Subject: Laser-guided pallet stacker

We build warehouse trucks in small series and sell them through dealers. Their customers want a stacker that carries pallets between dock and racking by itself at night, and that anyone can take over by hand, with a tiller, during the day. Please design a laser-guided pallet stacker for us. Plan on 150 a year.

It must carry 1400 kg at a load centre of 600 mm, with a lift height of 2926 mm. A full lift with load may take 35 s. Loaded, it should travel at 3.5 km/h or more and climb short 5% ramps with the forks down. Keep to 24 V, for the dealers' chargers. It should run six hours between charges at a mean draw of 850 W. One person must be able to change the battery without a crane.

The pallets are 1000 x 1200 mm, open below, with 100 mm free under a deck 22 or 44 mm thick. They take forks 1220 mm long and 680 mm over both. With the mast down, the truck must stay within 2650 mm long, 1100 mm wide and 2250 mm high. With its battery it may weigh 1450 kg, because some of it will work on mezzanines. Floors are indoors and dry, and level wherever loads are raised.

People walk in the same aisles, so ISO 3691-4 applies. If the truck touches someone with either end, it must stop before it squeezes them. A dealer's mechanic needs to reach drive and controls with hand tools.

We aim at a works cost under 32,000 euros and at most 60,000 euros of tooling altogether.

Our works has welding, machining, sheet metal, painting and electrical assembly. Regular suppliers do castings, forgings, extrusions, gears, springs, rubber, plastics mouldings and formings, heat treatment, plating and circuit boards.

The designer's answer:

**What the brief amounts to**

The load weighs 13.7 kN. Truck and load together may reach 2850 kg; I expect about 1150 + 1400 = 2550 kg. Three cases govern: the full load at full height, the loaded truck on a ramp, and contact with a person at either end.

**1. Put the legs under the forks**

- A counterbalanced truck carries the load about 750 mm ahead of its front axle. With its own centre of mass 700 mm behind that axle, it needs 1400 x 750 / 700 = 1500 kg just to balance. The limit is 1450 kg.
- Legs outside a 1000 mm pallet, each 120 wide, make 1240 mm before any clearance. The limit is 1100 mm.
- The pallets are open below, so the legs can run inside the forks. The load rollers stand 1384 mm behind the steering axis and the load centre 1290 mm, so that centre lies 94 mm inside the wheelbase.

**2. Lay the battery across the truck**

Twelve 2 V, 270 Ah lead-acid cells hold 6.48 kWh. At 80% discharge and 850 W they last 6.1 h. In one row across the truck they take 780 mm of its width and 198 mm of its length. A lengthwise row would add 582 mm and bring the truck to 2970 mm. Two rows of six would add about 190 mm and fit, but would use most of the spare length. The cells weigh 194 kg, so the tray rolls out sideways on four flanged rollers once its lid and a side panel are off and its plug and two star knobs are released.

**3. Two mast stages, with cylinders at the sides**

- A single stage would stand about 3.4 m high, too tall for the 2250 mm limit. Two stages close to 2014 mm, so a third is not needed.
- Cylinders of 1420 mm stroke raise the inner mast, and two leaf chains double that to 2840 mm. A central cylinder would take the space that the cable conduits use.
- With an estimated 144 kg carriage and 164 kg inner mast, the rods carry (2 x 1544 + 164) x 9.81 = 31.9 kN. Two 40 mm pistons need 127 bar; the pump gives 160. The cylinder's listed seals include none on the piston. Without one only the 32 mm rods count and need 198 bar, so the order must add it, with a vented rod side.
- They take 3.6 l, which 7 l/min delivers in 31 s.
- Each chain pulls 7.6 kN against a breaking load of 49 kN. Each sheave bears 15 kN on a bearing with a static rating of 30 kN.
- The carriage rollers stand 350 mm apart. The load's couple puts 13.7 x 688 / 350 / 2 = 13.5 kN on each.

**4. Forks that clear legs and rollers**

Each fork is a 6 mm S355 channel, 180 x 60, open below. Its top is 86 mm high when lowered, under the pallet's 100. Bars of 20 x 40 stiffen the root and leave 4 mm on each side of the leg. They end 6 mm before the leg widens for its rollers. At the end of the heel plates, half the load at 566 mm gives 3.89 kNm over 36.8 cm³, or 106 MPa. With an evenly spread load, the plain channel just past the bars sees about the same.

The tapered tip is a steel casting. It brings the tapering shell and the boss for the contact feeler's guide in one piece, for the price of a pattern.

**5. One drive unit that turns as a whole**

- *Traction.* On a 5% ramp with 2% rolling resistance the truck needs 0.07 x 25 kN x 0.115 m = 201 Nm at the wheel. Level travel needs 58 Nm. The 1.5 kW motor with its 27.8:1 gearbox gives 140 Nm continuously and 420 at peak. At 2600 rpm the 230 mm wheel runs at 4.0 km/h.
- *Grip.* Rigid castors could lift the drive wheel over a hollow. Sprung ones leave it an estimated 6 to 7 kN.
- *Steering.* Turning on the spot takes about 0.7 x 7 kN x 25 mm = 123 Nm. The servo gives 46 x 5 x 0.95 = 218 Nm through an 18:90 gear pair. Motor, gearbox and wheel share one crossed-roller slewing bearing.

**6. Keep the hand's force off the drive unit**

A tiller bolted to the motor would pass every push on its grips into the drive unit. The stem therefore has two bearings of its own. Its slotted arm passes only torque, through a force-sensing pin, and the servo follows that force when the truck is steered by hand. A gas spring raises the tiller.

**7. Contact at both ends**

I allow 0.1 s of delay and 1.25 m/s² of braking. The 16 Nm brake gives 16 x 27.8 / 0.115 = 3.9 kN at the tyre, or 1.5 m/s² loaded. At 6 kN on the wheel, 1.25 m/s² needs a friction of 0.53, still to be confirmed on the floors in use.

- *Bumper.* From 0.3 m/s the truck needs 5 + 30 + 36 = 71 mm; the bumper yields 80. At its corners a switch may open only after 20 mm, which makes 86: missed. The speed left to the bumper must come down to 0.25 m/s, where they need 20 + 25 + 25 = 70. Above that speed the safety scanners have to stop the truck first. A single one on the far front corner would not see the near flank, so each front corner has its own. Their brackets stand 93 mm out past the bumper on either side, where no switch feels a touch. The scanners therefore have to stop the truck at any speed for a person in the brackets' path.
- *Fork tips.* Automatic travel, forks first, is held to 0.2 m/s: 5 + 20 + 16 = 41 mm. The feelers yield 50.
- *Pallets.* Two sensors look out 19 mm above the forks, 105 mm above the floor when lowered. They see the edge of a 22 mm deck both standing and lifted.

**8. Covers that suit the tooling budget**

An injection tool for a hood 850 mm wide would, by my estimate, use the whole 60,000 euros. The hood is vacuum formed in ABS over one male tool. It is open to the rear around a fixed console that keeps the key and disconnect, so it comes off with the tiller in place after six screws. Only the small tiller head has injection moulds, three in all, because hands hold it and it needs inner bosses.

**Making**

- *Chassis, mast and carriage:* plate, bar and channel, cut, welded and powder coated. At 150 a year, large castings would not repay their patterns. Threads that welding could distort are tapped afterwards.
- *Brackets, control box and ducts:* laser cut and bent.
- *Pins, studs, stem, housing, sheaves and rollers:* turned. The guide rollers are also hardened.
- *Steering gear and pinion:* hobbed in 42CrMo4.
- *Fork noses:* sand cast, with a riser over the thick boss.
- *Thrust plugs and lead pulleys:* turned acetal.
- *Bought:* drive components, cylinders, power pack, chains, bearings, castors, cells, controllers, scanners, switches and the battery trolley. Dealers can get spares for them.

**Cables and hoses**

Slack loops feed the turning drive unit. Control cables climb two conduits in the middle of the mast. The fork-tip leads run over pulleys beside the chain sheaves, kept taut by springs. Hoses pass under the battery.

**Assembly and service**

1. Weld and coat the chassis; fit bogies, battery rollers and castors.
2. Build the drive unit, set its gear backlash and lower it in.
3. Fit power pack, motor controls, top plate with stem, and console.
4. Stand the cylinders in place, slip their sleeves over them and bolt these to the mast.
5. Put the carriage into the inner mast, lower both in and level the chains.
6. Roll in the battery and hang the side panels.
7. Fit tiller, hood, the wired control box, bumper and safety scanners.
8. Bleed, calibrate and test.

For service, the side panels lift off their studs and the hood comes away to the front.

**Check against the brief**

- *1400 kg at 600 mm:* met by static calculation for forks and chains, and for cylinders once their order includes a piston seal. Fatigue isn't shown at the fork welds by the ends of heel plates and bars, at 106 to 119 MPa; it must be worked out before release. Missed at the mast brace, whose welds see an estimated 160 MPa. Every lift tires them at that stress, so the whole joint, plate and welds, must first be strengthened until a fatigue sum for the truck's life holds, and then be tested.
- *Lift height:* met, 86 + 2840 = 2926 mm.
- *Lift time:* met at the pump's rating, 31 s of 35.
- *Speed:* met hood first, 4.0 km/h against 3.5. Missed in automatic travel forks first, which is held to 0.2 m/s, or 0.7 km/h. Automatic routes therefore run hood first, and forks first only for the last metres to a pallet.
- *Ramp:* torque met, 201 Nm needed against 420 at peak. Clearance is to be tested: with the forks fully lowered, the feelers pass the foot of a 5% ramp by only about 1 mm. The controls must therefore allow more than 0.2 m/s only with the forks 60 mm or more above that, which isn't in the model yet. The feelers then pass by 61 mm. A pallet's feet are 60 - 14 = 46 mm up, and the ramp rises 24 mm under its far end.
- *24 V and six hours:* met on paper at 6.1 h with new cells, with little to spare. Aged to 80% of their capacity they last 4.9 h: missed. Larger cells, or shorter runs by then, have to be settled with the buyer.
- *Battery change by one person:* layout provided; the push is to be tested. The tray brings the battery to about 255 kg, so a roller trolley for 400 kg comes with each truck. It is 600 mm wide, its bed stands at the tray's height of 198 mm between side rails, and two hooks hold it in holes in the truck's side plate. A catch at each end of the bed keeps the tray from rolling off. The model has the holes, but no trolley yet.
- *Pallets:* fork sizes met; 1220 long, 680 over both, 86 high. The heel plates stop a pallet 34 mm off the fork face, so a 1200 mm load has its centre at 634 mm. Just past the bars, 6.87 x 684 / 1200 x 342 mm = 1.34 kNm then acts on about 11.3 cm³, or 119 MPa; the full load in this place is to be tested.
- *Length:* met, 2388 mm of 2650, from the bumper's screw heads to the rubber buffers.
- *Width:* met, 1058 mm of 1100, over the two scanner brackets.
- *Height:* met, 2014 mm of 2250.
- *Mass:* about 1150 kg expected. Adding up the full sections gives nearer 1290. Both are under 1450; the first truck is to be weighed.
- *ISO 3691-4:* missed as drawn, for want of detection across the fork end. The safety functions' performance levels have to be worked out, then tested.
- *Contact stops:* to be tested at the bumper, scanner brackets and fork tips. Missed at the bumper's corners from 0.3 m/s, 86 mm against 80. Missed between the forks, where a pallet's edge has no switch, and at the leg ends when the forks are raised. Safety scanners must watch the full width at this end and stop the truck first; their view past a load, and how they let the forks into a pallet, have to be worked out, and they raise the works cost.
- *Access with hand tools:* met for reaching drive and controls; lifting the drive unit out takes a hoist.
- *Works cost and tooling:* not costed; both must be, against 32,000 and 60,000 euros, before release. Cut plate, the formed hood and catalogue units serve them.

Of these weak spots I accept only the second:

- With the load at full height the truck tips sideways at an estimated 4.3°, or 3° with the load 100 mm off centre. Speed and steering are therefore limited with raised forks. A 5% ramp alone leans it 2.9°, so a level sensor in the control box stops lifting and travel with the forks over 500 mm once the truck leans more than 0.5° sideways or 1° lengthways. Of the 3.3 kNm that keep the off-centre load from tipping, 0.5° takes 0.6, and a turn with an emergency stop 2.2. A tilting platform has to confirm both angles.
- An off-centre load also cuts the guide rollers' static margin from about 2 to 1.4.

**Open points**

- Holding up release, and not yet in the model that follows: the safety scanners at the fork end, the stronger joint at the mast brace, the cylinders' piston seals, and the speed limits for the bumper and for lowered forks. Also to be worked out before release: fatigue at the fork welds, works cost and tooling.
- To confirm on the first truck: fork height on ramps and, on the tilting platform, both tipping angles.

design.py (build123d, millimetres) builds the pieces and their assembly, and ends with product, the parts list, where each made piece names the folder of its shop programs. Its other words: bodies: what moves as one, the first standing still; joins: how the copies of a body hold; joints: a tree, each at 0 in the pose drawn; stops: copies that meet at the end of a range; loops: pins that close a linkage; couples: gears, screws, belts and cables; rolls: how it runs on the floor; springs: their two ends; cables: drawn only; order: each copy with the way it comes from, and how far; show: about six seconds of the product at work; along: threaded on before the wire is fixed; bends: pressed aside as the other moves; carries: the load of its use; yearly: how many are made in a year; spec: the ratings, loads, sizes and flows of such a product; drives: what moves each axis; tools: tool points with their payload; unit: two parts of one bought reducer or screw. Part 1 of 6:

FILE: design.py
"""Laser-guided pallet stacker, 1400 kg at 600 mm, lift height 2926 mm.

x runs from the hood to the fork tips, with 0 on the steering axis; heights are from the floor.
"""
from functools import cache
from math import acos, atan, cos, degrees, hypot, pi, radians, sin, sqrt, tan

from build123d import *


SIDES = (-1, 1)  # near, far
PITCH = {3: 0.5, 4: 0.7, 5: 0.8, 6: 1, 8: 1.25, 10: 1.5, 12: 1.75, 16: 2}
CLEAR = {3: 3.4, 4: 4.5, 5: 5.5, 6: 6.6, 8: 9, 10: 11, 12: 13.5, 16: 17.5}
WASHER_T = 1.6  # ISO 7089, M6 and M8
BUTTON_HOLE = 22.5  # IEC 60947-5-1 panel hole
TILLER_FLOAT, SHEAVE_FLOAT = 1, 2  # the pins' grip beyond their welded lugs, for weld scatter and powder
# DIN 471 circlips by shaft: thickness, groove, height of the lugs, width of the back, plier holes, width of the lugs
CIRCLIPS = {8: (0.8, 7.6, 3.2, 1.5, 1.2, 2.4), 12: (1, 11.5, 3.3, 1.8, 1.7, 3.4), 20: (1.2, 19, 4, 2.6, 2, 4), 30: (1.5, 28.6, 5, 3.5, 2, 4), 35: (1.5, 33, 5.6, 3.9, 2.5, 5),
            50: (2, 47, 6.9, 5.1, 2.5, 6)}

# Travels
STEER_RANGE, TILLER_RANGE, STROKE, TIP_TRAVEL, BUMPER_TRAVEL = 90, 85, 1420, 50, 80
BUMPER_SWING = (-6, 15)  # of each hinge, inward and outward
ISOLATOR_TRAVEL, HATCH_SWING = 6, 103

# Chassis
BODY_HALF, BODY_FRONT, BODY_CORNER, BODY_BOTTOM = 425, -158, 120, 95
SKIRT_T, SKIRT_TOP = 8, 305
PLATE_T, BAY_FRONT, BAY_REAR, BAY_FLOOR, REAR_WALL_T = 10, 175, 470, 195, 8
BULKHEAD_X, BULKHEAD_TOP = BAY_FRONT - PLATE_T, 828
INNER_HALF = BODY_HALF - PLATE_T
POST_REAR, POST_TOP, BRACE_T = 596, 852, 12
BRACE_SLOT_W, BRACE_SLOT_Y = 20, 375  # width, and centre of the round end
BASE_T, BASE_FRONT, BASE_HALF = 20, 420, 437
DECK_Z, DECK_T, DECK_INNER = 196, 15, 150
RAIL_W, RAIL_H, RAIL_Y, RAIL_HALF, RAIL_SCREWS = 30, 90, 230, 130, (-105, 0, 105)
ARM_BAR, ARM_FRONT, ARM_SCREWS = 30, -15, (10, 110)
GUSSET_FOOT_X, GUSSET_TOP_X, GUSSET_TOP = 40, 105, 790
SIDE_STOP_X, SIDE_STOP_Z, SIDE_STOP_L, SIDE_STOP_OUT, THICK_PLATE = 28, 105, 132, 45, 50
PANEL_TOP, PANEL_T, PANEL_FLANGE = 760, 2.5, 45
PANEL_STUD_Y, PANEL_SLOT_Z, PANEL_LIFT = 395, (345, 720), 12
HORN_X, HORN_Z = 152, (225, 273)
INLET_AT, INLET_CUT, INLET_SCREW, EARTH_AT = (135, 255), (32, 27.5), 20, (135, 350)  # IEC 60320 C14 inlet on the far side

# Legs and tandem load rollers
WHEELBASE, FORK_Y = 1384, 250
LEG_Z, LEG_W, LEG_HEAD, LEG_WINDOW = 25, 120, 146, (196, 96)
LOAD_ROLLER_D, LOAD_ROLLER_W, TANDEM, ROCKER_RISE, ROCKER_T, ROCKER_GAP, ROCKER_PIN, AXLE_END = 80, 70, 52, 8, 10, 37, 20, 16
ROCKER_STOP_X, ROCKER_STOP_Z, ROCKER_STOP_D, ROCKER_SWING = 84, 62, 12, 4.6
ROCKER_Z = LOAD_ROLLER_D / 2 + ROCKER_RISE
CROSS_PIN_D, CROSS_PIN_L, CROSS_PIN_WALL, CROSS_PIN_CHAMFER, CROSS_PIN_SLOT, CROSS_PIN_Y = 6, 40, 1.2, 1.3, 0.72, (LEG_HEAD + LEG_WINDOW[1]) / 4  # ISO 8752
B6204, B3306, B3207, B16010 = (20, 47, 14), (30, 72, 30.2), (35, 72, 27), (50, 80, 10)  # bore, outside, width
CASTOR_X, CASTOR_Y, CASTOR_D, CASTOR_W, CASTOR_TRAIL, CASTOR_HOLES = 10, 263, 150, 58, 35, (140, 105)
CASTOR_PLATE, CASTOR_SHIM, CASTOR_CROWN, CASTOR_ARM, CASTOR_TRAVEL = (175, 140), 2, 34, 95, 6
CASTOR_SPRING_Y, CASTOR_SPRING_D, CASTOR_WIRE, CASTOR_FITTED, CASTOR_FREE = 55, 34, 5, 70, 83
CASTOR_AXLE, CASTOR_SWING = (CASTOR_TRAIL, CASTOR_D / 2 - DECK_Z), round(degrees(CASTOR_TRAVEL / CASTOR_ARM), 1)
CASTOR_PIVOT, CASTOR_STOP = ((CASTOR_TRAIL - back, CASTOR_AXLE[1]) for back in (CASTOR_ARM, CASTOR_ARM / 2))

# Drive and steering, all under the hood
WHEEL_D, WHEEL_W, WHEEL_PCD, WHEEL_FACE = 230, 75, 90, 10
HELICAL, BEVEL, LAYSHAFT_Y = 4.8, 5.8, 70
SLEW_Z, SLEW_BORE, SLEW_D, SLEW_H, SLEW_INNER_PCD, SLEW_OUTER_PCD, SLEW_SCREWS = 275, 115, 240, 28, 139, 217, 8
DRIVE_PLATE_Z, DRIVE_PLATE_T, DRIVE_PLATE_HOLE = DECK_Z + DECK_T + RAIL_H, 20, 186
SLEW_SEAT = SLEW_Z + SLEW_H - DRIVE_PLATE_Z
MODULE, GEAR_TEETH, PINION_TEETH, BACKLASH = 3, 90, 18, 0.15
GEAR_Z, GEAR_HUB_D, GEAR_HUB_H, GEAR_W, GEAR_BORE = SLEW_Z + SLEW_H, 170, 32, 25, 80
PINION_Y, PINION_Z, PINION_W, PINION_BORE, KEY_W, KEYWAY = -MODULE * (GEAR_TEETH + PINION_TEETH) / 2, 333, 30, 20, 6, 2.8
SERVO_Z, SERVO_HOLES, SERVO_PILOT, SADDLE_T, SADDLE_W, SADDLE_HOLES = 378, (70, 70), 60, 6, 90, (232, 50)
MOTOR_Z, MOTOR_D, MOTOR_H, MOTOR_PCD, MOTOR_FLANGE = GEAR_Z + GEAR_HUB_H + GEAR_W, 170, 220, 200, 12
BRAKE_Z, BRAKE_H, BRAKE_PCD, ENCODER_PCD = MOTOR_Z + MOTOR_H, 42, 96, 68
PILLAR_D, PILLAR_WALL, PILLAR_H, PILLAR_PCD = 22, 4, 90, 142
FLANGE_Z, LOAD_PIN_X, LOAD_PIN_D, JUNCTION_X, JUNCTION = BRAKE_Z + PILLAR_H, -70, 16, 70, (40, 30, 24)
STEM_Z, STEM_FLANGE_T, STEM_TOP, STEM_D, STEM_NECK, STEM_SPIGOT, STEM_BORE = FLANGE_Z + 20, 12, 930, 55, 48, 45, 25
TOP_PLATE_Z, TOP_PLATE_T, HOUSING_D, HOUSING_H, HOUSING_PCD, SEAL_D, STEM_SPAN = 750, 12, 120, 73, 100, 68, 48
SHELF_Z = TOP_PLATE_Z + TOP_PLATE_T
DOG_R, DOG_ANGLE, STEER_STOP_R, STEER_STOP_ANGLE = 123, 125, 128, STEER_RANGE + 10  # the heads meet 3 degrees beyond the range

# Tiller
HUB_Z, HUB_TOP, HUB_D, HUB_SCREW_Z = 864, 948, 108, 900
PIVOT_X, PIVOT_Z, PIVOT_D, CHEEK_GAP, CHEEK_T, LUG_T = 78, 984, 20, 25.5, 8, 6
STOP_AT, STOP_D, SPRING_FOOT, SPRING_HEAD, SPRING_PIN = (31, 43), 12, (-33, -19), (-10, 161), 8  # from the pivot
TILLER_GRIP = 2 * (CHEEK_GAP + CHEEK_T) + TILLER_FLOAT
SPRING_HEAD_PIN_L, SPRING_LUG_Y, SPRING_LUG_T, SPRING_LUG_SCREWS = 35, 13, 8, (-27, 27)  # the screws' heights from the spring's upper eye
TILT_SENSOR_AT, TILT_LEAD_AT = (-20, 32), (-76, -22)  # in the far cheek; the lug covers the sensor from 12 to 73 degrees
TUBE_X, TUBE_W, TUBE_D, TUBE_WALL, TUBE_CORNER, TUBE_FOOT, TUBE_TOP, TUBE_MITRE = -5, 60, 50, 5, 8, 96, 352, 37
HEAD_Z, HEAD_WALL, HEAD_DRAFT = 1228, 3, 2
HEAD_SCREWS, SHELL_SCREWS = [(0, 17), (-12, 95), (12, 95), (0, 140)], [(-82, 58), (82, 58), (-60, 182), (60, 182)]  # the last head screw holds the switch
HEAD_ROWS = [(0, -40, 40, 32), (100, -42, 45, 34), (255, -61, 60, 37)]  # height, front, back, half width
WING_PLAN, WING_DEPTH = [(78, 9, 40), (146, 90, 19)], {-1: (10, 5), 1: (56, 16)}  # depth from the parting and edge radius, front and rear
GRIP_X, GRIP_D, GRIP_PATH, GRIP_BEND = -24, 29, [(24, 18), (80, 18), (130, 78), (130, 182), (24, 182)], 42
CAP_Z, CAP_SLOPE, POCKET, POCKET_FLOOR, THROTTLE_AT, THUMB_Y = 226, 19, (60, 48), 110, (18, 204), 50
BELLY_SIDE, BELLY_HALF, BELLY_GAP, PLUNGER_X, PLUNGER_TOP = [(-60, -5), (-55, 45, 38), (55, 49, 44), (63, -5)], 36, 4, -10, 43
HEAD_BUTTONS = [(side * 52, z) for z in (60, 38) for side in SIDES]  # lower and lift, then a horn button for each hand

# Mast
MAST_X, MAST_D, MAST_FLANGE, MAST_WALL, OUTER_Y, INNER_Y = 595, 130, 50, 15, 305, 248
MAST_FRONT, MAST_REAR = MAST_X - MAST_D / 2, MAST_X + MAST_D / 2
OUTER_TOP, INNER_FOOT, INNER_TOP = 1975, 100, 1982
MAST_ROLLER_Z, CARRIAGE_ROLLER_Z = (150, 500), (150, 500)
ROLLER_D, ROLLER_W, STUD_SHOULDER, STUD_HOLE, STUD_COLLAR = 99.6, 30, 6.5, 25, 68
STUD_NOSE = STUD_SHOULDER + B3207[2] + 4
THRUST_D, THRUST_STEM, THRUST_SHIM, THRUST_PLAY = 40, 20, 1.5, 0.2
TIE_X, TIE_Z, TIE_H, TIE_REAR, ANCHOR_T, TIE_PASS = 432, 1600, 200, 640, 20, 510
ANCHOR_TOP = TIE_Z + ANCHOR_T
FOOT_TIE_Z, FOOT_TIE_H, FOOT_TIE_T, FOOT_TIE_HALF = 135, 30, 15, 226
FINGER_GAP = 25  # ISO 13854, between the rising foot tie and the edges that it passes
CROSS_FRONT, CROSS_REAR, CROSS_HALF, CROSS_H, CROSS_T, CROSS_BAND_T, CROSS_R = 440, 602, 377, 74, 20, 8, 32
RIB_X, RIB_T, RIB_H, RIB_HALF = 477, 20, 50, 360
CYLINDER_X, CYLINDER_Y, CYLINDER_D, CYLINDER_L, CYLINDER_BORE, ROD_D, PORT_Z = 574, 345, 52, 1827, 40, 32, 135
SLEEVE_D, SLEEVE_WALL, SLEEVE_H = 60, 2, 120  # the barrel floats by 2 each way; the rollers' play moves it by 1.6
SLEEVE_Z = TIE_Z + TIE_H - SLEEVE_H / 2
EAR_T, EAR_SCREWS = 8, [(46, -25), (46, 25)]  # from the middle of the sleeve
TIED_LEAD_D, TIED_LEAD_ANGLE, CABLE_TIE_Z, BRACE_LEAD_AT = 6, 140, (1103, 1553), (528, -330)  # the lead that climbs the near cylinder
SHEAVE_X, SHEAVE_Z, SHEAVE_R, SHEAVE_W, HANGER_GAP, HANGER_T = 545, 1865, 57, 36, 20, 12
CHAIN_Y, CHAIN_D, CHAIN_PITCH, CHAIN_PITCHES = 130, 18, 19.05, 101
CHAIN_GROOVE = 22  # ISO 4347: tread of 5 pitches, groove of 1.05 pin lengths
KEEPER_D, KEEPER_Z = 12, 75  # a pin 3 over the chain and 2 over the lead pulley's rims keeps chain and lead in their grooves
PULLEY_W, PULLEY_RIM, FORK_LEAD_D = 14, KEEPER_Z - KEEPER_D / 2 - 2, 5
SHEAVE_GRIP = PULLEY_W + 2 * (HANGER_GAP + HANGER_T) + SHEAVE_FLOAT
FORK_LEAD_Y = CHAIN_Y - HANGER_GAP - HANGER_T - (PULLEY_W + SHEAVE_FLOAT) / 2
LEAD_BEND, LEAD_TURN_Z, LEAD_HOOK_DROP, LEAD_POST_EYE, HOOK_HOLE = 16.5, 1738, 4, 11, 4  # the fork leads' tensioners
LEAD_SPRING_D, LEAD_SPRING_WIRE, LEAD_SPRING_FREE, HOOK_SHANK = 15, 1.25, 70, 7
HOOK_R = LEAD_SPRING_D / 2 - LEAD_SPRING_WIRE - 0.2
LEAD_SPRING_Z = ANCHOR_TOP + LEAD_POST_EYE + HOOK_HOLE / 2
LEAD_SPRING_L = LEAD_TURN_Z - LEAD_HOOK_DROP - HOOK_HOLE / 2 - LEAD_SPRING_Z
CONDUIT_X, CONDUIT_W, CONDUIT_D, CONDUIT_WALL, CONDUIT_R, CONDUIT_Z, CONDUIT_TOP, STRAP_X, STRAP_T = 550, 35, 30, 3, 5, 175, 1640, 480, 5
DUCT_FRONT, DUCT_REAR, DUCT_INNER, DUCT_T, DUCT_Z, DUCT_TOP = 500, 560, 252, 1.5, 860, 1592
DUCT_SCREW_X, DUCT_SCREW_Z = 552, (1060, 1220, 1380, 1540)
GAUGE_AT, LIMIT_AT = (RIB_X, 200), (490, -70)  # height encoder, and lift limit sensor, which looks between chain and conduit for the foot tie

# Carriage and forks
FORK_FACE, FORK_L, FORK_W, FORK_H, FORK_T, FORK_R, FORK_TOP, FORK_WINDOW = 690, 1220, 180, 60, 6, 14, 86, (140, 90)
FORK_Z = FORK_TOP - FORK_H
NOSE_L, NOSE_TIP_W, NOSE_Z, NOSE_DROP = 150, 120, 40, 10
NOSE_X = FORK_FACE + FORK_L - NOSE_L
STIFFENER_W, STIFFENER_H, STIFFENER_L, ROOT_BEVEL = 20, 40, 550, 4
CARRIAGE_PLATE_T, CARRIAGE_T, CARRIAGE_TOP, CARRIAGE_CHEEK_Y, CHAIN_LUG_Z = 25, 20, 555, 191, 230
INNER_RIB, OUTER_RIB = (45, CHAIN_LUG_Z - FORK_Z), (25, 400)  # depth and length; they back the walls of each fork
CARRIAGE_X, CARRIAGE_HALF = FORK_FACE - CARRIAGE_PLATE_T, FORK_Y + FORK_W / 2
# The clevis pins stand as high over their plates as the chain's length asks. Each anchor can be let out 10 and drawn in 23: together 2.4% of wear.
CLEVIS_Z = (2 * SHEAVE_Z + pi * SHEAVE_R - ANCHOR_TOP - CHAIN_LUG_Z - ANCHOR_T - CHAIN_PITCHES * CHAIN_PITCH) / 2
LEAD_TUBE_D, LEAD_TUBE_WALL, LEAD_TUBE_X, LEAD_TUBE_L = 6, 1, 730, 820  # in the fork's inner corner, 4.6 clear of the leg's head
LEAD_TUBE_Y, LEAD_TUBE_Z = FORK_Y - FORK_W / 2 + FORK_T + FORK_R - sqrt(FORK_R * (FORK_R - LEAD_TUBE_D)), FORK_Z + STIFFENER_H + LEAD_TUBE_D / 2
HEEL_REAR, HEEL_TOP = 724, 168
TIP_SWITCH_X, TIP_PAD_T, FEELER_X, FEELER_END, FEELER_Z, FEELER_T, FEELER_W, FEELER_H = 1630, 12, 1740, 1967, 29, 6, 110, 50
BUFFER_DEPTH, BUFFER_H = 30, 36
TIP_STROKE = TIP_TRAVEL + 5  # of the switch: the feeler meets the fork's nose first
GUIDE_X, GUIDE_Z = 1848, FEELER_Z + 11.9  # seat of the shoulder screw that carries the feeler
SHOE_X, SHOE_Z = FEELER_X - TIP_SWITCH_X, FEELER_Z + FEELER_T - (FORK_TOP - FORK_T - TIP_PAD_T)
PALLET_SENSOR_Y, PALLET_SENSOR_Z, SPLITTER_X, SPLITTER_H = 55, 105, SHEAVE_X + SHEAVE_R, 30  # the sensors see the edge of the pallet's deck, standing or lifted

# Battery
BATTERY_FRONT, BATTERY_HALF, BATTERY_TOP, TRAY_T, HAND_SLOT, HAND_SLOT_Z = 197, 418, 1008, 3, (110, 46), 866
BATTERY_X, BATTERY_L = (BATTERY_FRONT + BAY_REAR) / 2, BAY_REAR - BATTERY_FRONT
CELLS, CELL_L, CELL_W, CELL_H, POLE_X = 12, 198, 65, 475, 55  # IEC 60254-2 cell 3 PzS
CELL_X = BAY_REAR - TRAY_T - 1 - CELL_L / 2
CLAMP_Y, CLAMP_Z, LID_TAB = 350, 792, 40
TRACK_Y, TRACK_Z, TRACK_D, TRACK_AXLE = (-370, -165, 165, 370), 178, 40, 12  # the rollers under the tray
TRACK_SHIM = 2  # the axles are so much shorter than the welded bay; shims fill what is left at the rear wall
TRACK_L = BAY_REAR - BAY_FRONT - TRACK_SHIM
BATTERY_Z = TRACK_Z + TRACK_D / 2
TROLLEY_HOLE, TROLLEY_HOLES = 16, [(BATTERY_X + side * 90, 145) for side in SIDES]  # for the hooks of the battery's trolley
PLUG_X, PLUG_Y, PLUG_W, PLUG_H, PLUG_L, SOCKET_L, PLUG_SCREWS = 190, -225, 70, 33, 76, 108, [(-78, 0), (-52, 0)]
PLUG_Z = SHELF_Z + PLUG_H / 2

# Power pack and motor controls
PACK_X, PACK_Y, PACK_Z, MANIFOLD_H, PUMP_HOLES, TANK_HOLES = 95, 325, 450, 60, (104, 104), [(-80, -52), (-80, 52)]
VALVE_FACE, VALVE_Y, VALVE_L, RELAY_AT, RELAY = -65, 20, 50, (190, 620), (110, 90, 60)
TEE_Y, CHARGER_X, CHARGER_Y, CHARGER = 110, 35, 372, (130, 56, 105)
SINK_Y, SINK_Z, SINK_W, SINK_H, SINK_T, SINK_HOLES = -298, 525, 170, 370, 6, (150, 350)
SINK_X = BULKHEAD_X - SINK_T
# place on its plate, then length, width and height
BAY_UNITS = {"Traction controller": ((0, -85), (150, 140, 70)), "Steering driver": ((-42, 60), (90, 70, 45)),
             "Main contactor": ((42, 50), (60, 50, 60)), "Fuse block": ((30, 138), (50, 70, 40))}

# Bumper and safety scanner
BUMPER_FRONT, BUMPER_HALF, BUMPER_R, BUMPER_T, BUMPER_Z, BUMPER_TOP = -386, 436.5, 140, 1.5, 90, 235
HINGE_X, HINGE_Y, HINGE_Z, HINGE_H, LEAF_T = -12, 437, 228, 120, 3
HINGE_SCREWS, LEAF_SCREWS = [(x, z) for x in (55, 105) for z in (-41, 41)], [(-35, -40), (-35, 40)]
STRIKER_Z, STRIKER_T, STRIKER_SCREWS, BUMPER_SWITCH_Y, HINGE_LEAD_X = 124, 3, (-210, 0, 210), 160, 80
STRIKER_FLANGE, STRIKER_SEAT, STRIKER_PIN, STRIKER_SHOULDER, SWITCH_TAIL = 29, 14, 17, 4, 40
STRIKER_SWING = degrees(atan(BUMPER_TRAVEL / (2 * BUMPER_SWITCH_Y)))
STRIKER_SLIP = hypot(BUMPER_TRAVEL, 2 * BUMPER_SWITCH_Y) - 2 * BUMPER_SWITCH_Y
PLUNGER_L = BODY_FRONT - BUMPER_FRONT - BUMPER_T - STRIKER_PIN
SCANNER_Z, SCANNER_W, SCANNER_PAD, SCANNER_PAD_H, BRACKET_T, BRACKET_H, SCANNER_SCREWS = 262, 102, 8, 40, 4, 163, [(66, 80), (112, 80)]

# Control box
BOX_FRONT, BOX_EARS, BOX_HALF, BOX_R, BOX_Z, BOX_TOP, BOX_T, BOX_PLATE, BOX_BACK = -132, 520, 377, 85, 1566, 1750, 2, 4, 4
BOX_SCREWS = [(y, z) for y in (-200, -75, 75, 200) for z in (1645, 1705)]
BOX_WINDOWS, WINDOW_Z, WINDOW_H, WINDOW_R = [(-241, 38), (0, 100), (241, 38)], 1687, 66, 10  # cable ways by middle and width
HATCH_FRONT, HATCH_REAR, HATCH_HALF, HATCH_LOCK, HATCH_HINGE_Y = -62, 396, 320, (-5, 0), 250
HATCH_SCREWS, HATCH_PIVOT, HATCH_HINGE_HOLES = [(-10, side * 306) for side in SIDES], -BOX_T - 3.5, (32, 50)
FASCIA_HALF, FASCIA_SCREWS = 210, [(side * 200, z) for side in SIDES for z in (1577, 1739)]
BUTTON_Y, BUTTON_Z, DISPLAY_AT, DISPLAY = (166, 106, 46, -14), (1699, 1617), (-123, 1653), (138, 108)
BOX_STOP_AT, SIDE_LAMP_AT, SIDE_LAMP_PITCH, BEACON_AT, BEACON_PCD = (92, 1654), (306, 1656), 84, (60, -285), 70
NAV_X, NAV_Z, PEDESTAL_T, PEDESTAL_HOLES, NAV_HOLES = 28, 1892, 4, (44, 50), (80, 60)
DEVICE_TRAY_Z, GLAND_AT, ANTENNA_AT = 1722, (400, -110), (290, 290)
BOX_UNITS = {"Computer": ((90, -130), (180, 150, 60)), "Safety controller": ((60, 140), (110, 100, 80)), "Converter": ((300, -150), (120, 90, 45)),
             "Wireless client": ((260, 170), (100, 70, 30)), "Terminal rail": ((310, 30), (100, 130, 40)), "Level sensor": ((200, 30), (40, 40, 25))}
BOARD_PLUGS = {"supply": (48, 18), "serial": (32, -33), "beacon": (-34, 33), "near": (-23, 33), "far": (32, 33), "fascia": (-48, 0)}
BOARD_AT, BOARD, BOARD_HOLES, STANDOFF_H = (100, 18), (110, 80, 1.6), (100, 70), 10

# Hood: vacuum-formed ABS
HOOD_WALL, HOOD_REAR, HOOD_EDGE_R = 4, 173, 18
HOOD_FOOT = SKIRT_TOP + 1
HOOD_BLANK_REAR, HOOD_BLANK_FOOT = 200, 280  # the skin runs on to here before it is trimmed
HOOD_ROWS = [(280, -159, 426, 120), (430, -155, 422, 122), (580, -146, 418, 127), (730, -123, 414, 136), (880, -82, 410, 148)]  # height, front, half width, corner radius
HOOD_CROWN = [(-170, 745), (20, 817), (210, 838)]
RIDGE_CROWN, RIDGE_TOP = [(-100, 768), (105, 853)], 853
RIDGE_ROWS, RIDGE_RUN = [(-100, 780, 135), (200, 860, 195)], 1.5  # x, height, half width there; the run of the flanks
COLLAR_TOP, COLLAR_R, COLLAR_H, COLLAR_FLARE, STEM_HOLE = 862, 63, 80, 12, 50
SHIELD_FOOT, SHIELD_LEAN, SHIELD_DEEP = (-156, 452), 7, 6
SHIELD_R, SHIELD_HALF, SHIELD_H, RELIEF_RUN = 78, 154, 430, 3
VEE_TIP, VEE_LEAN, VEE_HALF, VEE_H, VEE_DEEP = (-141, 550), 6.5, 72, 155, 3
WELL_X, WELL_Y, WELL_R, WELL_FLOOR = -58, 272, 26, 766
HOOD_SCREW_X, HOOD_SCREW_Z, HOOD_DRAFT = 120, (356, 641), 4 / 150
ISOLATOR_AT, KEY_AT, KEY_GASKET, KNOB_THREAD = (130, -125), (128, -38), 1, (9, 27)
CONSOLE_NECK, CONSOLE_X, CONSOLE_HALF, CONSOLE_GAP = 59, 94, 158, 0.6  # the hood's opening passes hub, key and knob
CONSOLE_FOOT, CONSOLE_SCREWS = 800, [(side * 70, 812) for side in SIDES]

STANDING, HANGING = (Align.CENTER, Align.CENTER, Align.MIN), (Align.CENTER, Align.CENTER, Align.MAX)
CUT = Mode.SUBTRACT
UP, DOWN, FRONT, REAR, NEAR, FAR = (0, 0, 1), (0, 0, -1), (-1, 0, 0), (1, 0, 0), (0, -1, 0), (0, 1, 0)


# ---------------------------------------------------------------- patterns, planes and features


def both(u, v):
    return [(u, -v), (u, v)]


def grid(size, at=(0, 0)):
    return [(at[0] + i * size[0] / 2, at[1] + j * size[1] / 2) for i in SIDES for j in SIDES]


def polar(r, angle):
    return r * cos(radians(angle)), r * sin(radians(angle))


def circle_of(pcd, count, start=0):
    return [polar(pcd / 2, start + 360 * k / count) for k in range(count)]


def about(u, v=0, plane=Plane.XY):
    """A sketch plane on which the point u, v is the piece's origin."""
    return Plane(plane.from_local_coords((-u, -v)), plane.x_dir, plane.z_dir)


def facing(point, way):
    """The place whose z points that way; its x is upright on a wall."""
    way = Vector(way)
    return Plane(point, x_dir=REAR if abs(way.Z) > 0.9 else way.cross(Vector(UP)).cross(way), z_dir=way).location


def leaning(at, lean):
    return Plane((at[0], 0, at[1]), x_dir=NEAR, z_dir=(-cos(radians(lean)), 0, sin(radians(lean))))


def rounded(points):
    """A face through corners (u, v) or (u, v, radius)."""
    face = Face(Wire.make_polygon([p[:2] for p in points]))
    for u, v, r in (p for p in points if len(p) > 2 and p[2]):
        face = face.fillet_2d(r, [face.vertices().sort_by_distance((u, v, 0))[0]])
    return face


def outline(*points, mode=Mode.ADD):
    add(rounded(points), mode=mode)


def mirrored(*points, across=1):
    """Half an outline, followed by its image."""
    return [*points, *[tuple(-c if k == across else c for k, c in enumerate(p)) for p in points[::-1]]]


def span(u0, u1, v0, v1, r=0, mode=Mode.ADD):
    outline((u0, v0, r), (u1, v0, r), (u1, v1, r), (u0, v1, r), mode=mode)


def holes(d, points, mode=CUT):
    with Locations(*points):
        Circle(d / 2, mode=mode)


def folded(t, r, *path):
    """The section of sheet t thick with square bends of inside radius r; the metal lies left of the path."""
    ways = [(Vector(b) - Vector(a)).normalized() for a, b in zip(path, path[1:])]
    right, left = [], []
    for p, a, b in zip(path, ways[:1] + ways, ways + ways[-1:]):
        turn = round(a.cross(b).Z)
        q = Vector(p) + Vector(UP).cross(a + b) * (t / (1 + a.dot(b)))
        right.append((*p, {1: r + t, -1: r, 0: 0}[turn]))
        left.append((q.X, q.Y, {1: r, -1: r + t, 0: 0}[turn]))
    outline(*right, *left[::-1])


def block(x0, x1, y0, y1, z0, z1, r=0, mode=Mode.ADD):
    extrude(Pos(0, 0, z0) * rounded([(x0, y0, r), (x1, y0, r), (x1, y1, r), (x0, y1, r)]), z1 - z0, dir=UP, mode=mode)


def boss(d, low, high, at=((0, 0),), plane=Plane.XY, mode=Mode.ADD):
    """Round bosses from low to high above a plane."""
    with Locations(*[plane.location * Pos(*p, low) for p in at]):
        Cylinder(d / 2, high - low, align=STANDING, mode=mode)


def bore(d, low, high, at=((0, 0),), plane=Plane.XY):
    boss(d, low, high, at, plane, CUT)


def spun(*profile, mode=Mode.ADD):
    """A profile of (radius, height) revolved about z."""
    revolve(Plane.XZ * rounded(profile), Axis.Z, mode=mode)


def bush(inside, outside, low, high, edge=0.5):
    a, b = inside / 2, outside / 2
    spun((a + edge, low), (b - edge, low), (b, low + edge), (b, high - edge), (b - edge, high), (a + edge, high), (a, high - edge), (a, low + edge))


def gear_face(teeth):
    """Involute teeth of 20 degrees, the first one on x."""
    pitch = MODULE * teeth / 2
    base, root, tip = pitch * cos(radians(20)), pitch - 1.25 * MODULE, pitch + MODULE

    def half(r):
        pressure = acos(min(base / r, 1))
        return degrees((pi * MODULE / 2 - BACKLASH) / (2 * pitch) + tan(radians(20)) - radians(20) - tan(pressure) + pressure)

    start = max(base, root)
    radii, edges = [start + (tip - start) * k / 4 for k in range(5)], []
    for k in range(teeth):
        a, step = 360 * k / teeth, 360 / teeth
        for side in SIDES:
            edges.append(Edge.make_spline([Vector(polar(r, a + side * half(r))) for r in radii]))
            if root < base:
                edges.append(Edge.make_line(polar(root, a + side * half(base)), polar(base, a + side * half(base))))
        edges.append(Edge.make_three_point_arc(polar(tip, a - half(tip)), polar(tip, a), polar(tip, a + half(tip))))
        edges.append(Edge.make_three_point_arc(polar(root, a + half(start)), polar(root, a + step / 2), polar(root, a + step - half(start))))
    return Face(Wire(edges))


# ---------------------------------------------------------------- places that several pieces share

SLEW_INNER, SLEW_OUTER = circle_of(SLEW_INNER_PCD, SLEW_SCREWS), circle_of(SLEW_OUTER_PCD, SLEW_SCREWS, 22.5)
MOTOR_HOLES, PILLARS, BRAKE_HOLES = circle_of(MOTOR_PCD, 4, 45), circle_of(PILLAR_PCD, 4, 45), circle_of(BRAKE_PCD, 3, 60)
ENCODER_HOLES, HOUSING_HOLES, ANGLE_HOLES = circle_of(ENCODER_PCD, 2, 90), circle_of(HOUSING_PCD, 4, 45), circle_of(116, 2, 90)
WHEEL_HOLES, TOOLING_HOLES = circle_of(WHEEL_PCD, 5), grid((120, 380))
AT_WHEEL = Pos(0, 0, WHEEL_D / 2) * Rot(-90, 0, 0)
AT_PINION = Pos(0, PINION_Y, PINION_Z) * Rot(0, 0, 90)
AT_PIVOT = Pos(PIVOT_X, 0, PIVOT_Z)
AT_CASTORS = [Pos(*at, DECK_Z) * Rot(0, 0, 180) for at in both(CASTOR_X, CASTOR_Y)]
AT_CASTOR_SPRINGS = [at * Pos(*p, -CASTOR_CROWN - CASTOR_FITTED) for at in AT_CASTORS for p in both(CASTOR_TRAIL, CASTOR_SPRING_Y)]
AT_STEM_BEARINGS = [Pos(0, 0, SHELF_Z + z) for z in (0, STEM_SPAN)]
AT_JUNCTION = facing((JUNCTION_X, 0, FLANGE_Z), DOWN) * Rot(0, 0, 90)
TRACK_HOLES = [(y, TRACK_Z) for y in TRACK_Y]
AT_HEAD = Pos(PIVOT_X + TUBE_X, 0, HEAD_Z)
AT_HEAD_BUTTONS = [AT_HEAD * facing((GRIP_X + WING_DEPTH[1][0], y, z), REAR) for y, z in HEAD_BUTTONS]
CAP_PLANE = Plane((0, 0, CAP_Z), x_dir=(cos(radians(CAP_SLOPE)), 0, sin(radians(CAP_SLOPE))), z_dir=(-sin(radians(CAP_SLOPE)), 0, cos(radians(CAP_SLOPE))))
SPRING_TOP, SPRING_BOTTOM = (Vector(PIVOT_X + x, 0, PIVOT_Z + z) for x, z in (SPRING_HEAD, SPRING_FOOT))
SPRING_WAY, SPRING_L = (SPRING_BOTTOM - SPRING_TOP).normalized(), (SPRING_BOTTOM - SPRING_TOP).length
AT_SPRING = Plane(SPRING_TOP, x_dir=FAR, z_dir=SPRING_WAY).location
AT_CORNERS = [Pos(BODY_FRONT + BODY_CORNER, side * (BODY_HALF - BODY_CORNER), SCANNER_Z) * Rot(0, 0, side * 135) * Pos(BODY_CORNER, 0, 0) for side in SIDES]
AT_SINK = Plane((SINK_X, SINK_Y, SINK_Z), x_dir=NEAR, z_dir=FRONT).location
AT_PACK = Pos(PACK_X, PACK_Y, PACK_Z)
AT_RELAY = facing((BULKHEAD_X, *RELAY_AT), FRONT)
AT_BOARD = facing((*BOARD_AT, DEVICE_TRAY_Z - STANDOFF_H), DOWN)
AT_HINGES = [Pos(HINGE_X, side * HINGE_Y, HINGE_Z) * Rot(90 + 90 * side, 0, 0) for side in SIDES]
AT_TIPS = [Pos(TIP_SWITCH_X, side * FORK_Y, FORK_TOP - FORK_T - TIP_PAD_T) for side in SIDES]
AT_BUMPER_SWITCHES = [facing((BODY_FRONT, side * BUMPER_SWITCH_Y, STRIKER_Z), FRONT) for side in SIDES]
AT_STRIKER_PINS = [Pos(BODY_FRONT - PLUNGER_L, side * BUMPER_SWITCH_Y, STRIKER_Z + STRIKER_SEAT) for side in SIDES]
AT_LOAD_ROLLERS = [facing((WHEELBASE + end * TANDEM, side * FORK_Y, LOAD_ROLLER_D / 2), FAR) for side in SIDES for end in SIDES]
AT_LOAD_BEARINGS = [at * Pos(0, 0, z) for at in AT_LOAD_ROLLERS for z in (-LOAD_ROLLER_W / 2, LOAD_ROLLER_W / 2 - B6204[2])]
AT_STUDS = [facing((MAST_X, side * y, z), (0, side, 0)) for y, heights in ((INNER_Y, MAST_ROLLER_Z), (CARRIAGE_CHEEK_Y, CARRIAGE_ROLLER_Z)) for side in SIDES for z in heights]
AT_ROLLERS = [at * Pos(0, 0, STUD_SHOULDER) for at in AT_STUDS]
AT_SHEAVES = [facing((SHEAVE_X, side * CHAIN_Y, SHEAVE_Z), (0, side, 0)) for side in SIDES]
AT_SHEAVE_PINS = [at * Pos(0, 0, -(SHEAVE_GRIP + PULLEY_W) / 2) for at in AT_SHEAVES]
AT_PULLEYS = [at * Pos(0, 0, FORK_LEAD_Y - CHAIN_Y) for at in AT_SHEAVES]
AT_ANCHORS = [Pos(x, side * CHAIN_Y, z) for x, z in ((SHEAVE_X - SHEAVE_R, ANCHOR_TOP), (SHEAVE_X + SHEAVE_R, CHAIN_LUG_Z + ANCHOR_T)) for side in SIDES]
AT_FASCIA = [facing((BOX_FRONT - BOX_T, y, z), FRONT) for z in BUTTON_Z for y in BUTTON_Y]  # key, three lamps; start, stop, mode, reset
AT_BOX_STOPS = [facing((BOX_STOP_AT[0], side * BOX_HALF, BOX_STOP_AT[1]), (0, side, 0)) for side in SIDES]
AT_SIDE_LAMPS = [facing((SIDE_LAMP_AT[0], side * BOX_HALF, SIDE_LAMP_AT[1]), (0, side, 0)) for side in SIDES]
AT_KEY, AT_HATCH_LOCK = Pos(*KEY_AT, RIDGE_TOP + KEY_GASKET), facing((*HATCH_LOCK, BOX_Z - BOX_T), DOWN)
AT_HOOD_SCREWS = [facing((HOOD_SCREW_X, side * (HOOD_ROWS[0][2] - (z - HOOD_BLANK_FOOT) * HOOD_DRAFT), z), (0, side, HOOD_DRAFT)) for side in SIDES for z in HOOD_SCREW_Z]
AT_INLET = facing((INLET_AT[0], BODY_HALF, INLET_AT[1]), FAR)
AT_THUMBS = [AT_HEAD * Pos(THROTTLE_AT[0], side * THUMB_Y, THROTTLE_AT[1]) for side in SIDES]
AT_SHEAVE_BEARINGS = [at * Pos(0, 0, -B3306[2] / 2) for at in AT_SHEAVES]
TIED_LEAD_AT = tuple(Vector(CYLINDER_X, -CYLINDER_Y) + polar((CYLINDER_D + TIED_LEAD_D) / 2, TIED_LEAD_ANGLE))[:2]
STEER_DOG, STEER_STOPS = [polar(DOG_R, DOG_ANGLE)], [polar(STEER_STOP_R, DOG_ANGLE + side * STEER_STOP_ANGLE) for side in SIDES]
HATCH_HINGE_SCREWS = sorted(p for at in both(HATCH_REAR, HATCH_HINGE_Y) for p in grid(HATCH_HINGE_HOLES, at))  # four in the hatch, four in the floor
PANEL_STUDS, CLAMP_SCREWS = [(side * PANEL_STUD_Y, z + PANEL_LIFT) for side in SIDES for z in PANEL_SLOT_Z], [(side * CLAMP_Y, CLAMP_Z) for side in SIDES]
AT_BAY_UNITS = {name: AT_SINK * Pos(*at) * Rot(0, 0, 90) for name, (at, _) in BAY_UNITS.items()}
AT_BOX_UNITS = {name: facing((*at, DEVICE_TRAY_Z), DOWN) for name, (at, _) in BOX_UNITS.items()}
AT_CHARGER = Pos(CHARGER_X, -CHARGER_Y, DECK_Z + DECK_T)
DISPLAY_SCREWS = [(DISPLAY_AT[0], DISPLAY_AT[1] + side * 48) for side in SIDES]


def feet(size):
    """The two fixing holes of a boxed unit."""
    return [(side * (size[0] / 2 + 7), 0) for side in SIDES]


# ---------------------------------------------------------------- chassis


def make_leg():
    root, (length, width) = BULKHEAD_X - WHEELBASE, LEG_WINDOW
    with BuildPart() as leg:
        with BuildSketch():
            outline(*mirrored((root, LEG_W / 2), (-138, LEG_W / 2), (-118, LEG_HEAD / 2), (115, LEG_HEAD / 2, 30), (155, 40, 20)))
            span(-length / 2, length / 2, -width / 2, width / 2, 6, CUT)
        extrude(amount=THICK_PLATE)
        bore(ROCKER_PIN, -LEG_HEAD, LEG_HEAD, [(0, ROCKER_Z - LEG_Z)], Plane.XZ)
        bore(ROCKER_STOP_D, 0, LEG_HEAD, [(end * ROCKER_STOP_X, ROCKER_STOP_Z - LEG_Z) for end in SIDES], Plane.XZ)
        bore(CROSS_PIN_D, 0, THICK_PLATE, [(0, CROSS_PIN_Y)])
    return leg.part


def make_base_plate():
    with BuildPart() as plate:
        with BuildSketch(about(MAST_X)):
            outline(*mirrored((BASE_FRONT, BODY_HALF), (BASE_FRONT + 30, BASE_HALF), (POST_REAR, BASE_HALF, 5), (POST_REAR + 20, 370), (632, 350), (632, OUTER_Y + 10, 6),
                              (MAST_REAR, OUTER_Y + 10), (MAST_REAR, FORK_Y - LEG_W / 2), (585, FORK_Y - LEG_W / 2, 15)))
            holes(CLEAR[12], both(CYLINDER_X, CYLINDER_Y))
        extrude(amount=BASE_T)
    return plate.part


def make_side_plate():
    with BuildPart() as plate:
        with BuildSketch(about(BAY_REAR, BODY_BOTTOM, Plane.XZ)):
            outline((BAY_FRONT, BODY_BOTTOM), (POST_REAR, BODY_BOTTOM), (POST_REAR, POST_TOP, 4), (BAY_REAR, POST_TOP), (BAY_REAR, BAY_FLOOR), (BAY_FRONT, BAY_FLOOR))
            holes(TROLLEY_HOLE, TROLLEY_HOLES)
        extrude(amount=PLATE_T / 2, both=True)
    return plate.part


def plug_window(room, mode):
    span(PLUG_Y - PLUG_W / 2 - room, PLUG_Y + PLUG_W / 2 + room, SHELF_Z - room, SHELF_Z + PLUG_H + room, 6, mode)


def make_bulkhead():
    half, low = BODY_HALF - SKIRT_T, BODY_BOTTOM - BASE_T
    with BuildPart() as plate:
        with BuildSketch(about(0, BODY_BOTTOM, Plane.YZ)):
            outline(*mirrored((half, low), (half, 390), (half - 12, BULKHEAD_TOP, 20), across=0))
            span(-140, 140, 100, 182, 15, CUT)  # hoses and looms pass under the battery
            plug_window(5, CUT)
            holes(CLEAR[10], [(PACK_Y + side * 41, PACK_Z + MANIFOLD_H / 2) for side in SIDES])
            holes(6, grid(SINK_HOLES, (SINK_Y, SINK_Z)) + PANEL_STUDS + CONSOLE_SCREWS)
            holes(4, [(RELAY_AT[0], RELAY_AT[1] + along) for along, _ in feet(RELAY)])
            holes(CLEAR[6], TRACK_HOLES)
        extrude(amount=PLATE_T)
    return plate.part


def make_battery_floor():
    with BuildPart() as plate:
        with BuildSketch():
            span(0, BAY_REAR - BAY_FRONT, -INNER_HALF, INNER_HALF)
            for y in TRACK_Y:
                span(11, BAY_REAR - BAY_FRONT - 11, y - TRACK_D / 2 - 9, y + TRACK_D / 2 + 9, 5, CUT)
        extrude(amount=PLATE_T)
    return plate.part


def make_rear_wall():
    with BuildPart() as plate:
        with BuildSketch(about(0, BODY_BOTTOM, Plane.YZ)):
            span(-INNER_HALF, INNER_HALF, BODY_BOTTOM, POST_TOP)
            for y0, y1 in ((-375, -255), (-45, 45), (255, 375)):
                span(y0, y1, 104, 165, 8, CUT)
            span(-250, 250, 300, 720, 60, CUT)
            holes(6, [(TEE_Y + side * 16, PORT_Z + 22) for side in SIDES])
            holes(10, CLAMP_SCREWS)
            holes(CLEAR[6], TRACK_HOLES)
        extrude(amount=REAR_WALL_T)
    return plate.part


def make_mast_brace():
    """A slot ahead of each channel frees the plate from the rear wall, so that it follows the mast's bending."""
    edge = MAST_FRONT - FOOT_TIE_T - FINGER_GAP
    with BuildPart() as plate:
        with BuildSketch(about(MAST_X)):
            outline(*mirrored((BAY_REAR + REAR_WALL_T, INNER_HALF), (POST_REAR, INNER_HALF), (POST_REAR + 20, 370), (POST_REAR + 20, OUTER_Y),
                              (edge + BRACE_SLOT_W, OUTER_Y, BRACE_SLOT_W), (edge + BRACE_SLOT_W, BRACE_SLOT_Y), (edge, BRACE_SLOT_Y)))
            holes(BRACE_SLOT_W, both(edge + BRACE_SLOT_W / 2, BRACE_SLOT_Y))
            holes(SLEEVE_D - 2 * SLEEVE_WALL, both(CYLINDER_X, CYLINDER_Y))
            holes(12, [BRACE_LEAD_AT])
        extrude(amount=BRACE_T)
    return plate.part


def make_skirt():
    side_wall = about(0, BODY_BOTTOM, Plane.XZ)
    with BuildPart() as skirt:
        with BuildSketch():
            folded(SKIRT_T, BODY_CORNER - SKIRT_T, *mirrored((BAY_FRONT, BODY_HALF), (BODY_FRONT, BODY_HALF)))
        extrude(amount=SKIRT_TOP - BODY_BOTTOM)
        bore(8, -BODY_HALF, BODY_HALF, [(HINGE_X + x, HINGE_Z + z) for x, z in HINGE_SCREWS], side_wall)
        bore(CLEAR[8], 0, BODY_HALF, [(HORN_X, z) for z in HORN_Z], side_wall)
        bore(14, -BODY_HALF, BODY_HALF, [(HINGE_X + HINGE_LEAD_X, HINGE_Z)], side_wall)
        bore(3, -BODY_HALF, 0, [(INLET_AT[0], INLET_AT[1] + side * INLET_SCREW) for side in SIDES], side_wall)
        with BuildSketch(side_wall):
            with Locations(INLET_AT):
                RectangleRounded(*INLET_CUT, 2)
        extrude(amount=-BODY_HALF, mode=CUT)
        front_wall = about(0, BODY_BOTTOM, Plane.YZ)
        bore(6, BODY_FRONT, 0, [(side * BUMPER_SWITCH_Y + y, STRIKER_Z) for side in SIDES for y in (-32, 32)], front_wall)
        bore(24, BODY_FRONT, 0, [(side * BUMPER_SWITCH_Y, STRIKER_Z) for side in SIDES], front_wall)
        for corner in AT_CORNERS:
            bore(12, -SKIRT_T - 2, 1, [(0, 20)], Plane(Pos(0, 0, -BODY_BOTTOM) * corner * Plane.YZ.location))
    return skirt.part


def make_deck():
    edge = BODY_HALF - SKIRT_T
    with BuildPart() as plate:
        with BuildSketch(about(CASTOR_X, CASTOR_Y)):
            outline((BODY_FRONT + SKIRT_T, DECK_INNER), (BULKHEAD_X, DECK_INNER), (BULKHEAD_X, edge), (BODY_FRONT + SKIRT_T, edge, BODY_CORNER - SKIRT_T))
            holes(10, grid(CASTOR_HOLES, (CASTOR_X, CASTOR_Y)))
            holes(4, [(CHARGER_X + x, CHARGER_Y) for x, _ in feet(CHARGER)])
            holes(6, [EARTH_AT])
        extrude(amount=DECK_T / 2, both=True)
    return plate.part


def make_drive_rail():
    with BuildPart() as bar:
        Box(2 * RAIL_HALF, RAIL_W, RAIL_H, align=HANGING)
        bore(12, -28, 0, [(x, 0) for x in RAIL_SCREWS])
    return bar.part

def make_top_arm():
    with BuildPart() as bar:
        block(ARM_FRONT, BULKHEAD_X, -ARM_BAR / 2, ARM_BAR / 2, -ARM_BAR, 0)
        bore(10, -ARM_BAR, 0, [(x, 0) for x in ARM_SCREWS])
    return bar.part


def make_bulkhead_gusset():
    """Stands on the skirt, leans with the hood and takes its side screws; the origin is the lower one. It is stitch welded from inside.

    The pair braces the tiller's column: the bulkhead gives 3 mm at the grips under a push of 500 N, and 1 mm at the load pin under a lean of 800 N.
    """
    low = HOOD_SCREW_Z[0]
    foot = SKIRT_TOP + (HOOD_WALL + SKIRT_T / 2) * HOOD_DRAFT
    with BuildPart() as gusset:
        with BuildSketch(about(low, HOOD_SCREW_X)):
            outline((foot, GUSSET_FOOT_X), (GUSSET_TOP, GUSSET_TOP_X, 15), (GUSSET_TOP, BULKHEAD_X), (foot, BULKHEAD_X))
            holes(6, [(low + (z - low) * hypot(1, HOOD_DRAFT), HOOD_SCREW_X) for z in HOOD_SCREW_Z])
        extrude(amount=SKIRT_T / 2, both=True)
    return gusset.part


def make_side_stop():
    with BuildPart() as stop:
        with BuildSketch():
            outline(*mirrored((SIDE_STOP_L / 2, 0), (SIDE_STOP_L / 2 - 6, SIDE_STOP_OUT, 22), across=0))
        extrude(amount=THICK_PLATE)
    return stop.part


def make_scanner_pad():
    with BuildPart() as pad:
        with BuildSketch():
            span(-20, SCANNER_PAD, -50, 50)
            holes(2 * BODY_CORNER, [(-BODY_CORNER, 0)])
        extrude(amount=SCANNER_PAD_H)
        bore(8, -20, SCANNER_PAD, [(side * 32, 20) for side in SIDES], Plane.YZ)
        bore(12, -20, SCANNER_PAD, [(0, 20)], Plane.YZ)
    return pad.part


def make_side_panel():
    """Hangs on two studs: it is lifted and drawn out by hand. The slots are T-shaped, so that one panel fits either side."""
    middle, stud = (SKIRT_TOP + PANEL_TOP) / 2, BODY_HALF - PANEL_STUD_Y
    with BuildPart() as panel:
        with BuildSketch():
            folded(PANEL_T, 4, (0, PANEL_FLANGE), (0, 0), (BAY_REAR - BAY_FRONT - 2, 0))
        extrude(amount=PANEL_TOP - middle, both=True)
        with BuildSketch(about(0, middle, Plane.YZ)):
            for z in PANEL_SLOT_Z:
                with Locations((stud, z)):
                    SlotOverall(2 * PANEL_LIFT + 8, 8.4, rotation=90)
                outline((stud, z - 5), (PANEL_FLANGE, z - 7), (PANEL_FLANGE, z + 7), (stud, z + 5))
        extrude(amount=PANEL_T, mode=CUT)
    return panel.part


def shoulder_screw(shoulder):
    top = shoulder + 3.1
    with BuildPart() as stud:  # DIN 923, M6
        spun((0, -9), (2.5, -9), (3, -8.5), (3, 0), (4, 0), (4, shoulder), (6.5, shoulder), (6.5, top, 0.8), (0, top))
        block(-7, 7, -0.8, 0.8, top - 1.6, top, mode=CUT)
    return stud.part


def make_panel_stud():
    return shoulder_screw(3)


# ---------------------------------------------------------------- load rollers and castors


def make_rocker():
    """Each nose rises against a dowel in the leg at the end of the swing."""
    swing, end = radians(ROCKER_SWING), ROCKER_STOP_X + 8
    nose = ROCKER_RISE + (ROCKER_STOP_Z - ROCKER_Z) * cos(swing) - ROCKER_STOP_X * sin(swing) - ROCKER_STOP_D / 2
    with BuildPart() as rocker:
        with BuildSketch():
            outline(*mirrored((TANDEM + 10, -19, 20), (end, -8, 6), (end, nose, 3), (end - 18, nose, 4), (end - 25, 19, 8), (15, ROCKER_RISE + 22, 30), across=0))
            holes(AXLE_END, [(side * TANDEM, 0) for side in SIDES])
            holes(ROCKER_PIN, [(0, ROCKER_RISE)])
        extrude(amount=ROCKER_T / 2, both=True)
    return rocker.part


def rocker_pin_profile():
    r, end = ROCKER_PIN / 2 - 0.03, LEG_HEAD / 2
    return mirrored((0, end), (r - 1, end), (r, end - 1))


def make_rocker_pin():
    """A cross pin keeps it from turning and walking. That stands upright in a hole with play, so the wheel's load stays on the leg's bores."""
    with BuildPart() as pin:
        spun(*rocker_pin_profile())
        bore(CROSS_PIN_D + 0.8, -ROCKER_PIN, ROCKER_PIN, [(0, CROSS_PIN_Y)], Plane.YZ)
    return pin.part


def make_rocker_cross_pin():
    with BuildPart() as pin:
        with Locations((0, 0, -CROSS_PIN_L / 2)):
            Cylinder(CROSS_PIN_D / 2, CROSS_PIN_L)
            chamfer(pin.edges().filter_by(GeomType.CIRCLE), CROSS_PIN_CHAMFER, 0.5 * CROSS_PIN_WALL)
            Cylinder(CROSS_PIN_D / 2 - CROSS_PIN_WALL, CROSS_PIN_L, mode=CUT)
        with Locations((0, -CROSS_PIN_D / 2, -CROSS_PIN_L / 2)):
            Box(CROSS_PIN_SLOT, CROSS_PIN_D, CROSS_PIN_L, mode=CUT)
    return pin.part


def dowel(d, length):
    r, lead_in = d / 2, d / 10
    with BuildPart() as pin:  # ISO 2338
        spun((0, 0), (r - lead_in, 0), (r, lead_in), (r, length - lead_in), (r - lead_in, length), (0, length))
    return pin.part


def make_rocker_stop():
    return dowel(ROCKER_STOP_D, 35)


def make_roller_axle():
    end, r, seat, collar = ROCKER_GAP + ROCKER_T, AXLE_END / 2 + 0.02, B6204[0] / 2 + 0.005, LOAD_ROLLER_W / 2 - B6204[2]
    with BuildPart() as axle:
        spun(*mirrored((0, end), (r - 0.8, end), (r, end - 0.8), (r, ROCKER_GAP), (seat - 0.5, ROCKER_GAP), (seat, ROCKER_GAP - 0.5), (seat, collar), (12.5, collar)))
    return axle.part


def make_load_roller():
    half, seat = LOAD_ROLLER_W / 2, B6204[1] / 2 - 0.01
    with BuildPart() as roller:
        spun(*mirrored((20, half - B6204[2]), (seat, half - B6204[2]), (seat, half), (LOAD_ROLLER_D / 2, half, 3)))
    return roller.part


def make_castor_shim():
    """Taken out when the drive tyre has worn, which brings the castor's arm back to the middle of its travel."""
    with BuildPart() as shim:
        with BuildSketch():
            RectangleRounded(*CASTOR_PLATE, 10)
            holes(CLEAR[10], grid(CASTOR_HOLES))
        extrude(amount=-CASTOR_SHIM)
    return shim.part


def make_castor_plate():
    with BuildPart() as plate:
        with BuildSketch(Plane.XY.offset(-12)):
            RectangleRounded(*CASTOR_PLATE, 10)
        extrude(amount=12 - CASTOR_SHIM)
        spun((0, -12), (30, -12), (30, -17), (34, -21), (30, -25), (0, -25))
        bore(CLEAR[10], -12, 0, grid(CASTOR_HOLES))
    return plate.part
